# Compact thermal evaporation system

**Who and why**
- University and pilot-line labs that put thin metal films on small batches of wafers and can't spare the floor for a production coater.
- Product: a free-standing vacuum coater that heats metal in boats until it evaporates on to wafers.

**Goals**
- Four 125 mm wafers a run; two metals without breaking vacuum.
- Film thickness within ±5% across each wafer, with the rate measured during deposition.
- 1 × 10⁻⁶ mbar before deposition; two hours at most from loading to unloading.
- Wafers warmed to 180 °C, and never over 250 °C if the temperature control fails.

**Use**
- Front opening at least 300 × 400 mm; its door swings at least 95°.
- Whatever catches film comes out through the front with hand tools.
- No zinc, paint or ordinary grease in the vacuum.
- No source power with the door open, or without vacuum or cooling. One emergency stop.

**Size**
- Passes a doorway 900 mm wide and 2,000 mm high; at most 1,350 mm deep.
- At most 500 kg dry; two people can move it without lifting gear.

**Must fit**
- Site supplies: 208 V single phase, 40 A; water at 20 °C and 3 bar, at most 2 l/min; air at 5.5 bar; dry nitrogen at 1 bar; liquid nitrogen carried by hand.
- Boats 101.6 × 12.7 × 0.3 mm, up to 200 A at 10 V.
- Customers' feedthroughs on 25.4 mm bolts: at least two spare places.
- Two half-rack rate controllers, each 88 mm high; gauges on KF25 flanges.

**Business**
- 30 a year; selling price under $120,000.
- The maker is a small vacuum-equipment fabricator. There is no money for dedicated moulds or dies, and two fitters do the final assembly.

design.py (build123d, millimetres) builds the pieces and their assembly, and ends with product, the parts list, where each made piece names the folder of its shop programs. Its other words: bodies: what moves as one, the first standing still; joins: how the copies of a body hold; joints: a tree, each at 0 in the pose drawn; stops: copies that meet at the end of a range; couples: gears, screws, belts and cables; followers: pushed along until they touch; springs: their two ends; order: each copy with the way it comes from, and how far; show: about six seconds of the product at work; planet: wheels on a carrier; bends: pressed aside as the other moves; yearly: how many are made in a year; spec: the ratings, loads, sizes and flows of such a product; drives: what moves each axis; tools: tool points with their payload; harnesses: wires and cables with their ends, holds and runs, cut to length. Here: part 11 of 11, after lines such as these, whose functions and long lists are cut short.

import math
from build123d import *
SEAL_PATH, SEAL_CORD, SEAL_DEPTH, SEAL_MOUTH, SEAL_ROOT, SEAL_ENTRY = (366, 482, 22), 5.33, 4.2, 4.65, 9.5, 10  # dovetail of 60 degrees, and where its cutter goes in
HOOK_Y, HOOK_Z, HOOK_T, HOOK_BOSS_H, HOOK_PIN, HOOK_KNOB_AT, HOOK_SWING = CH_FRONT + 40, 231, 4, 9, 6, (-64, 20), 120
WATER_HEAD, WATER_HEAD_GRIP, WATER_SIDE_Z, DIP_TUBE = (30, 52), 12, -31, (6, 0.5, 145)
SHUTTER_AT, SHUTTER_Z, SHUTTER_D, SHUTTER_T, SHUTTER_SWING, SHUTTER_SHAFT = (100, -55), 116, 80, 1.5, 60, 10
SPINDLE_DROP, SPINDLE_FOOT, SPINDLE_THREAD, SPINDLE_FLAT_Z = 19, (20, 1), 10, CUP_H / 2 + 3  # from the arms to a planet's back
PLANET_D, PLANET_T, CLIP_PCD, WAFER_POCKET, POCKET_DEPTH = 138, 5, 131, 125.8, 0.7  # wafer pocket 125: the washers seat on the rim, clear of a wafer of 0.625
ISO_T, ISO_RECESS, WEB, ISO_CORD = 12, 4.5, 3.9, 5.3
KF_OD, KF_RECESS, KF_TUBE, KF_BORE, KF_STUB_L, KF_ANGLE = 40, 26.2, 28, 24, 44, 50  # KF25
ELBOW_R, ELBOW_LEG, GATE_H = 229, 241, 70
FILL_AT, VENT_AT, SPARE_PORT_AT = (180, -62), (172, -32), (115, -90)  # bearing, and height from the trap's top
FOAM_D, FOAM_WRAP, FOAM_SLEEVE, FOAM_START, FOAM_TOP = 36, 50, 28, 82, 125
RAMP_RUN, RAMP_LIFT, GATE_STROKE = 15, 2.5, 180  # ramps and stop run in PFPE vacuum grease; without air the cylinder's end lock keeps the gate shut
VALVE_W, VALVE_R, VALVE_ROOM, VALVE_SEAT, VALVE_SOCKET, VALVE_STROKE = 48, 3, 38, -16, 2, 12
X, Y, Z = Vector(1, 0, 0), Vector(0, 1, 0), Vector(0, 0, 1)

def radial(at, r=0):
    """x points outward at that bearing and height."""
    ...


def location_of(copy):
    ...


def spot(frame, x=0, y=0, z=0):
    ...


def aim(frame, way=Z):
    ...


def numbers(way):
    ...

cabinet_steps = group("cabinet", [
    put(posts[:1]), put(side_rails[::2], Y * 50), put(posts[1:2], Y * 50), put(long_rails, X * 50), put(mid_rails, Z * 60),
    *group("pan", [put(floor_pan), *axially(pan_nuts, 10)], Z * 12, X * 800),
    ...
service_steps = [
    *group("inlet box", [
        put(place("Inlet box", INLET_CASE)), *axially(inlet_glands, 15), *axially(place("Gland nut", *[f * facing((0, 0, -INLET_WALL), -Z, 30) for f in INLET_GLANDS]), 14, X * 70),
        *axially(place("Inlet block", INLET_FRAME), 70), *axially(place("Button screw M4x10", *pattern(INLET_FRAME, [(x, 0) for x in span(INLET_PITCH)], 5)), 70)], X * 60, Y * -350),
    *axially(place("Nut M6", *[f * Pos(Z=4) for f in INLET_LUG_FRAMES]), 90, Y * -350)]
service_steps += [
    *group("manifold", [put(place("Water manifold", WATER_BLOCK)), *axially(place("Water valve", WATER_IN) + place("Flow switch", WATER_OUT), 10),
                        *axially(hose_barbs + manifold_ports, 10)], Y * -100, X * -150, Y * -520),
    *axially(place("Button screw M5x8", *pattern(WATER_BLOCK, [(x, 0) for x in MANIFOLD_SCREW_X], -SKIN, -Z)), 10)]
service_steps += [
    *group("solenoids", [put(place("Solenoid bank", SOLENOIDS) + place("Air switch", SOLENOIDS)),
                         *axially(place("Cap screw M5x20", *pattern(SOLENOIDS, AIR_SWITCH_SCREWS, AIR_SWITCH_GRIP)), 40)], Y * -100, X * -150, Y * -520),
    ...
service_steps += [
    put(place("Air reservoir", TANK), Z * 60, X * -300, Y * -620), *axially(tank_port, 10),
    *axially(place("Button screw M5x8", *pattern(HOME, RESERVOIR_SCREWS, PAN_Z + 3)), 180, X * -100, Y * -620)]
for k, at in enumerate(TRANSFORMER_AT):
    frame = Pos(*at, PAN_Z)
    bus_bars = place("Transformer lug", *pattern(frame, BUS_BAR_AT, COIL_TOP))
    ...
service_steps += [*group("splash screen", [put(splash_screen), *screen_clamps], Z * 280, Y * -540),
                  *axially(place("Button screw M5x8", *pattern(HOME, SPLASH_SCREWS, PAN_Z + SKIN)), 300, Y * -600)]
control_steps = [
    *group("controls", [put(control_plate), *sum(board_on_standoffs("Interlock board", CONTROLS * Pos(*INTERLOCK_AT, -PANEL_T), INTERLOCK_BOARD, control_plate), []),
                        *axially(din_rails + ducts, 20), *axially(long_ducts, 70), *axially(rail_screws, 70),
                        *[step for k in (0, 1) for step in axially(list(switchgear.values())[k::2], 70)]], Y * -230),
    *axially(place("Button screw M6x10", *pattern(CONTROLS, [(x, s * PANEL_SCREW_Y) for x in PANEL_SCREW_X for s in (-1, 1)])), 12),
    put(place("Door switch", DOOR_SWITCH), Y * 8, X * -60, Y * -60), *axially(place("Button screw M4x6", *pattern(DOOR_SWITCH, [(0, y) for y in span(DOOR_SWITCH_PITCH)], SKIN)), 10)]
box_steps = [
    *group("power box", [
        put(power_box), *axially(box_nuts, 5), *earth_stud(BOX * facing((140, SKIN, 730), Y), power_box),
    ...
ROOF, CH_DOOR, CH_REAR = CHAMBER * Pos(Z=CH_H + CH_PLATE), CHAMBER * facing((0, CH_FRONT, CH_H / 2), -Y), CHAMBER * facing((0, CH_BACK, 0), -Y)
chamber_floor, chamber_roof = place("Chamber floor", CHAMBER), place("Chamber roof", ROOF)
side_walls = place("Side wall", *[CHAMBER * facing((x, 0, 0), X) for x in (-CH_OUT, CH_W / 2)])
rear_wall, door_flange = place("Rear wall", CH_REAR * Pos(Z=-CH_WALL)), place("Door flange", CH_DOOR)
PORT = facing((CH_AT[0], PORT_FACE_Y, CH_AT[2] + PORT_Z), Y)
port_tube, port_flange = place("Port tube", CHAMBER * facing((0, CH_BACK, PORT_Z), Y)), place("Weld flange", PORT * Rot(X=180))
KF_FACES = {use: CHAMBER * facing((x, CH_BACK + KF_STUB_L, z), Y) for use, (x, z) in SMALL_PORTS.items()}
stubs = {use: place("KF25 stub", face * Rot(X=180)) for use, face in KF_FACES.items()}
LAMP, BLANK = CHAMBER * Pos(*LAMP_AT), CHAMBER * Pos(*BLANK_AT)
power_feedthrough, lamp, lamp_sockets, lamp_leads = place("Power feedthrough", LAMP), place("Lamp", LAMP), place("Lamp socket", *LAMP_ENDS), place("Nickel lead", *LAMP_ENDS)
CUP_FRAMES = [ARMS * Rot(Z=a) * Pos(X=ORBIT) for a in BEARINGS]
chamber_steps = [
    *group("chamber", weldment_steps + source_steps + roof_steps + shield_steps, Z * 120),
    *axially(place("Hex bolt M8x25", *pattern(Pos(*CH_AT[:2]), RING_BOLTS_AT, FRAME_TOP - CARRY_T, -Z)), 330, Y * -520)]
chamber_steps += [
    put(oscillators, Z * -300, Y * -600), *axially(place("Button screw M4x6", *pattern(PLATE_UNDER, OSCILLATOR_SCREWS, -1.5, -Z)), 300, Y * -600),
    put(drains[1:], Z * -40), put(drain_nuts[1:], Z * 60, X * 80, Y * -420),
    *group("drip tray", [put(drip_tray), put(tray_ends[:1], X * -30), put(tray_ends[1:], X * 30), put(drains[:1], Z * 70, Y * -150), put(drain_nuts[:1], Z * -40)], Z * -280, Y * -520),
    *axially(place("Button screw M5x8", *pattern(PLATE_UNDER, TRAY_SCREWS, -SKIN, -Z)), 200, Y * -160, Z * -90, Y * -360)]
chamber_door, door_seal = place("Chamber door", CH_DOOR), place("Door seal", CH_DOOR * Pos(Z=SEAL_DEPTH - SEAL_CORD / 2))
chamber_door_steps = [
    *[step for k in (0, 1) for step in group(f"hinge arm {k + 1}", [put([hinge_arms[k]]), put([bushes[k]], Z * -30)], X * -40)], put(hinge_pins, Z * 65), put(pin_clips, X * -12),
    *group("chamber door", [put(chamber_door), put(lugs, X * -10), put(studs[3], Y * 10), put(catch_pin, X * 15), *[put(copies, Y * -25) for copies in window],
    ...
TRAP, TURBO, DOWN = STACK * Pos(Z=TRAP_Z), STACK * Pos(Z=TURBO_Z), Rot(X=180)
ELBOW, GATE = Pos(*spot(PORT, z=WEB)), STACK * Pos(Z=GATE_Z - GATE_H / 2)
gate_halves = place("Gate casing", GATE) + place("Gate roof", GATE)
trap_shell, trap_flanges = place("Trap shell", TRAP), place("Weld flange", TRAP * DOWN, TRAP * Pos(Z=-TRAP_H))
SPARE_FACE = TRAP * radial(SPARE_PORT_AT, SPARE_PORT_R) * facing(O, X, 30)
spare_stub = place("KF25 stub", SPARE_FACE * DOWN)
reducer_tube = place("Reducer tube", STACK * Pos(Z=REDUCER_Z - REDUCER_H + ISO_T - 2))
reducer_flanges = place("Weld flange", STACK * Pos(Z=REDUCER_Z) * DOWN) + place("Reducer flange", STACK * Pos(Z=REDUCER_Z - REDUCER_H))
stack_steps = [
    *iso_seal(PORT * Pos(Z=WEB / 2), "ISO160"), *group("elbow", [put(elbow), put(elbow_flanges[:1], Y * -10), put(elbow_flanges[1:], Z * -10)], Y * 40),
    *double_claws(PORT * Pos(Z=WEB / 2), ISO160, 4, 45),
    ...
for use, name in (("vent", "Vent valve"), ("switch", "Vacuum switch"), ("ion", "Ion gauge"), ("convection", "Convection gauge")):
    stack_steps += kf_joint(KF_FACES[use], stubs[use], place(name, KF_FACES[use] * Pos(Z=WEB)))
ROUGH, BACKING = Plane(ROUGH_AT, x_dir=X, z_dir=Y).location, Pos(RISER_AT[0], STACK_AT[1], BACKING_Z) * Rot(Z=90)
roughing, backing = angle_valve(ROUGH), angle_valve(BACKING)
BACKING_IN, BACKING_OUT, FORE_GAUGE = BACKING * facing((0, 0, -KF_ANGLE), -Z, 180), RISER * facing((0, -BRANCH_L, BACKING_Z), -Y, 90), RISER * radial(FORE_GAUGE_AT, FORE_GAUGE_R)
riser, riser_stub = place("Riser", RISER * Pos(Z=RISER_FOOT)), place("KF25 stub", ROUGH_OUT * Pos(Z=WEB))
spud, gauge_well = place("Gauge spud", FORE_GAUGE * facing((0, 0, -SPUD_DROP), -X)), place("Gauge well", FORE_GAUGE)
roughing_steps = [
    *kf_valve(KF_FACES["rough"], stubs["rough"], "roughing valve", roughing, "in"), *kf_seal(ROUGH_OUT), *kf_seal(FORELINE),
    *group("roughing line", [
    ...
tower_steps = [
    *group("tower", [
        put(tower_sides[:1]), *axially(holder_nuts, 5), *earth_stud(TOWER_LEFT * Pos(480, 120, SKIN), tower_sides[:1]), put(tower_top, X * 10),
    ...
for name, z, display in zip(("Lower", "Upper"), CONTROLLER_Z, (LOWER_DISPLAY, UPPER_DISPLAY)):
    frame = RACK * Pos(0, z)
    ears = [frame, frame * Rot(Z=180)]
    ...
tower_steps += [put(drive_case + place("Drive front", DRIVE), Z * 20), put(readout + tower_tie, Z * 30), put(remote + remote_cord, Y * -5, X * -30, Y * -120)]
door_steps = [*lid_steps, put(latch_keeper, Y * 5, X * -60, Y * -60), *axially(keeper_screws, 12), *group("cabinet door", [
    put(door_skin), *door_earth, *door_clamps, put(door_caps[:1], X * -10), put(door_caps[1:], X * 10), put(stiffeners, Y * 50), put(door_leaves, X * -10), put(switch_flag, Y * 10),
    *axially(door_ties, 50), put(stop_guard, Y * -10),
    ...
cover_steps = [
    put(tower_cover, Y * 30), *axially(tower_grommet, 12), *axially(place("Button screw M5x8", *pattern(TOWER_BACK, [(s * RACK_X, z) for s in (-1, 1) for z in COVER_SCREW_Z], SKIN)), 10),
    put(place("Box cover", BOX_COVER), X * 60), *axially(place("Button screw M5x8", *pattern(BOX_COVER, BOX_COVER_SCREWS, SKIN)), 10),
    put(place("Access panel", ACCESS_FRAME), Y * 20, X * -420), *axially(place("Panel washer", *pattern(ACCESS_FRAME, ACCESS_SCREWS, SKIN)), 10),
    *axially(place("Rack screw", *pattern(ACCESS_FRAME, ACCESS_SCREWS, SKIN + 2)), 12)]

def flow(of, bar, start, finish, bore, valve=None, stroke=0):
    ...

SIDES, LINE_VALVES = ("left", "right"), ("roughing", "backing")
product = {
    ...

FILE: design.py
    "tools": [{"on": f"Planet-{k + 1}", "at": spot(frame, z=-SPINDLE_DROP - PLANET_T), "payload_kg": 0.25} for k, frame in enumerate(CUP_FRAMES)],
    "order": cabinet_steps + service_steps + chamber_steps + control_steps + chamber_door_steps + stack_steps + box_steps + roughing_steps + tower_steps + door_steps + cover_steps,
    "show": [
        {"move": {"isolator": 90, "hook": HOOK_SWING}, "seconds": 0.5},
        {"move": {"chamber door": 105}, "seconds": 1.2},
        {"move": {"left shutter": SHUTTER_SWING, "right shutter": SHUTTER_SWING, "rotation": 60}, "seconds": 0.5, "steady": True},
        {"move": {"rotation": 300}, "seconds": 2, "steady": True},
        {"move": {"left shutter": 0, "right shutter": 0, "rotation": 360}, "seconds": 0.5, "steady": True},
        {"move": {"chamber door": 0}, "seconds": 1.2},
        {"move": {"hook": 0, "roughing valve": VALVE_STROKE}, "seconds": 0.4},
        {"move": {"roughing valve": 0, "backing valve": VALVE_STROKE}, "seconds": 0.3},
        {"move": {"gate": GATE_STROKE, "turbo": 1440, "fan": 1440}, "seconds": 2.1}],
    "spec": {
        "grams": 390000,
        "volts": 208, "watts": 5900, "mbar": 1e-6, "bake_c": 80, "wafer": 125, "rpm": 20,
        "vacuum": chamber_floor + chamber_roof + side_walls + rear_wall + door_flange + chamber_door + port_tube + ["Roof cover-1"] + gate_halves + trap_shell + reducer_tube + riser,
        "hot": {lamp[0]: 600, "Boat-1": 1800, "Boat-2": 1800},
        "loads": [{"on": chamber_door[0], "newtons": round(0.1013 * SEAL_PATH[0] * SEAL_PATH[1]), "way": numbers(Y)}, {"in": trap_shell[0], "bar": 1}, {"in": "Water manifold-1", "bar": 3}],
        "flows": [
            flow("air", 1, spot(GATE, z=GATE_H / 2), spot(GATE, z=-GATE_H / 2), 150, "gate", GATE_STROKE),
            *[flow("air", 1, spot(frame, z=5 - KF_ANGLE), spot(frame, KF_ANGLE - 5), 10, f"{use} valve", VALVE_STROKE) for use, frame in zip(LINE_VALVES, (ROUGH, BACKING))],
            flow("nitrogen", 0.1, spot(TRAP * radial(FILL_AT), FOAM_START), spot(TRAP * radial(VENT_AT), FOAM_START), 12),
            flow("water", 3, spot(location_of("Water head-1"), z=-WATER_HEAD[1] - 8), spot(location_of("Water head-1"), 0, WATER_HEAD[0] / 2 + 8, WATER_SIDE_Z), 3)],
        "mates": [
            [port_flange[0], "ISO-K160 flange", spot(PORT), numbers(Y)],
            [roughing["in"][0], "KF25 flange", spot(ROUGH, z=-KF_ANGLE), numbers(-Y)],
            [trap_flanges[0], "ISO-K160 flange", spot(TRAP), numbers(Z)],
            [reducer_flanges[1], "ISO-K200 flange", spot(TURBO, z=WEB), numbers(-Z)],
            ["Roof cover-1", "ISO-K200 flange", spot(ROOF, z=WEB), numbers(-Z)],
            [stubs["ion"][0], "KF25 flange", spot(KF_FACES["ion"]), numbers(Y)],
            [spare_stub[0], "KF25 flange", spot(SPARE_FACE), numbers(aim(SPARE_FACE))],
            [gauge_well[0], "KF25 flange", spot(FORE_GAUGE), numbers(Z)],
            [chamber_floor[0], "baseplate hole 26", spot(BLANK), numbers(Z)],
            ["Planet-1", "wafer pocket 125", spot(CUP_FRAMES[0], z=-SPINDLE_DROP - PLANET_T), numbers(-Z)]]},
}
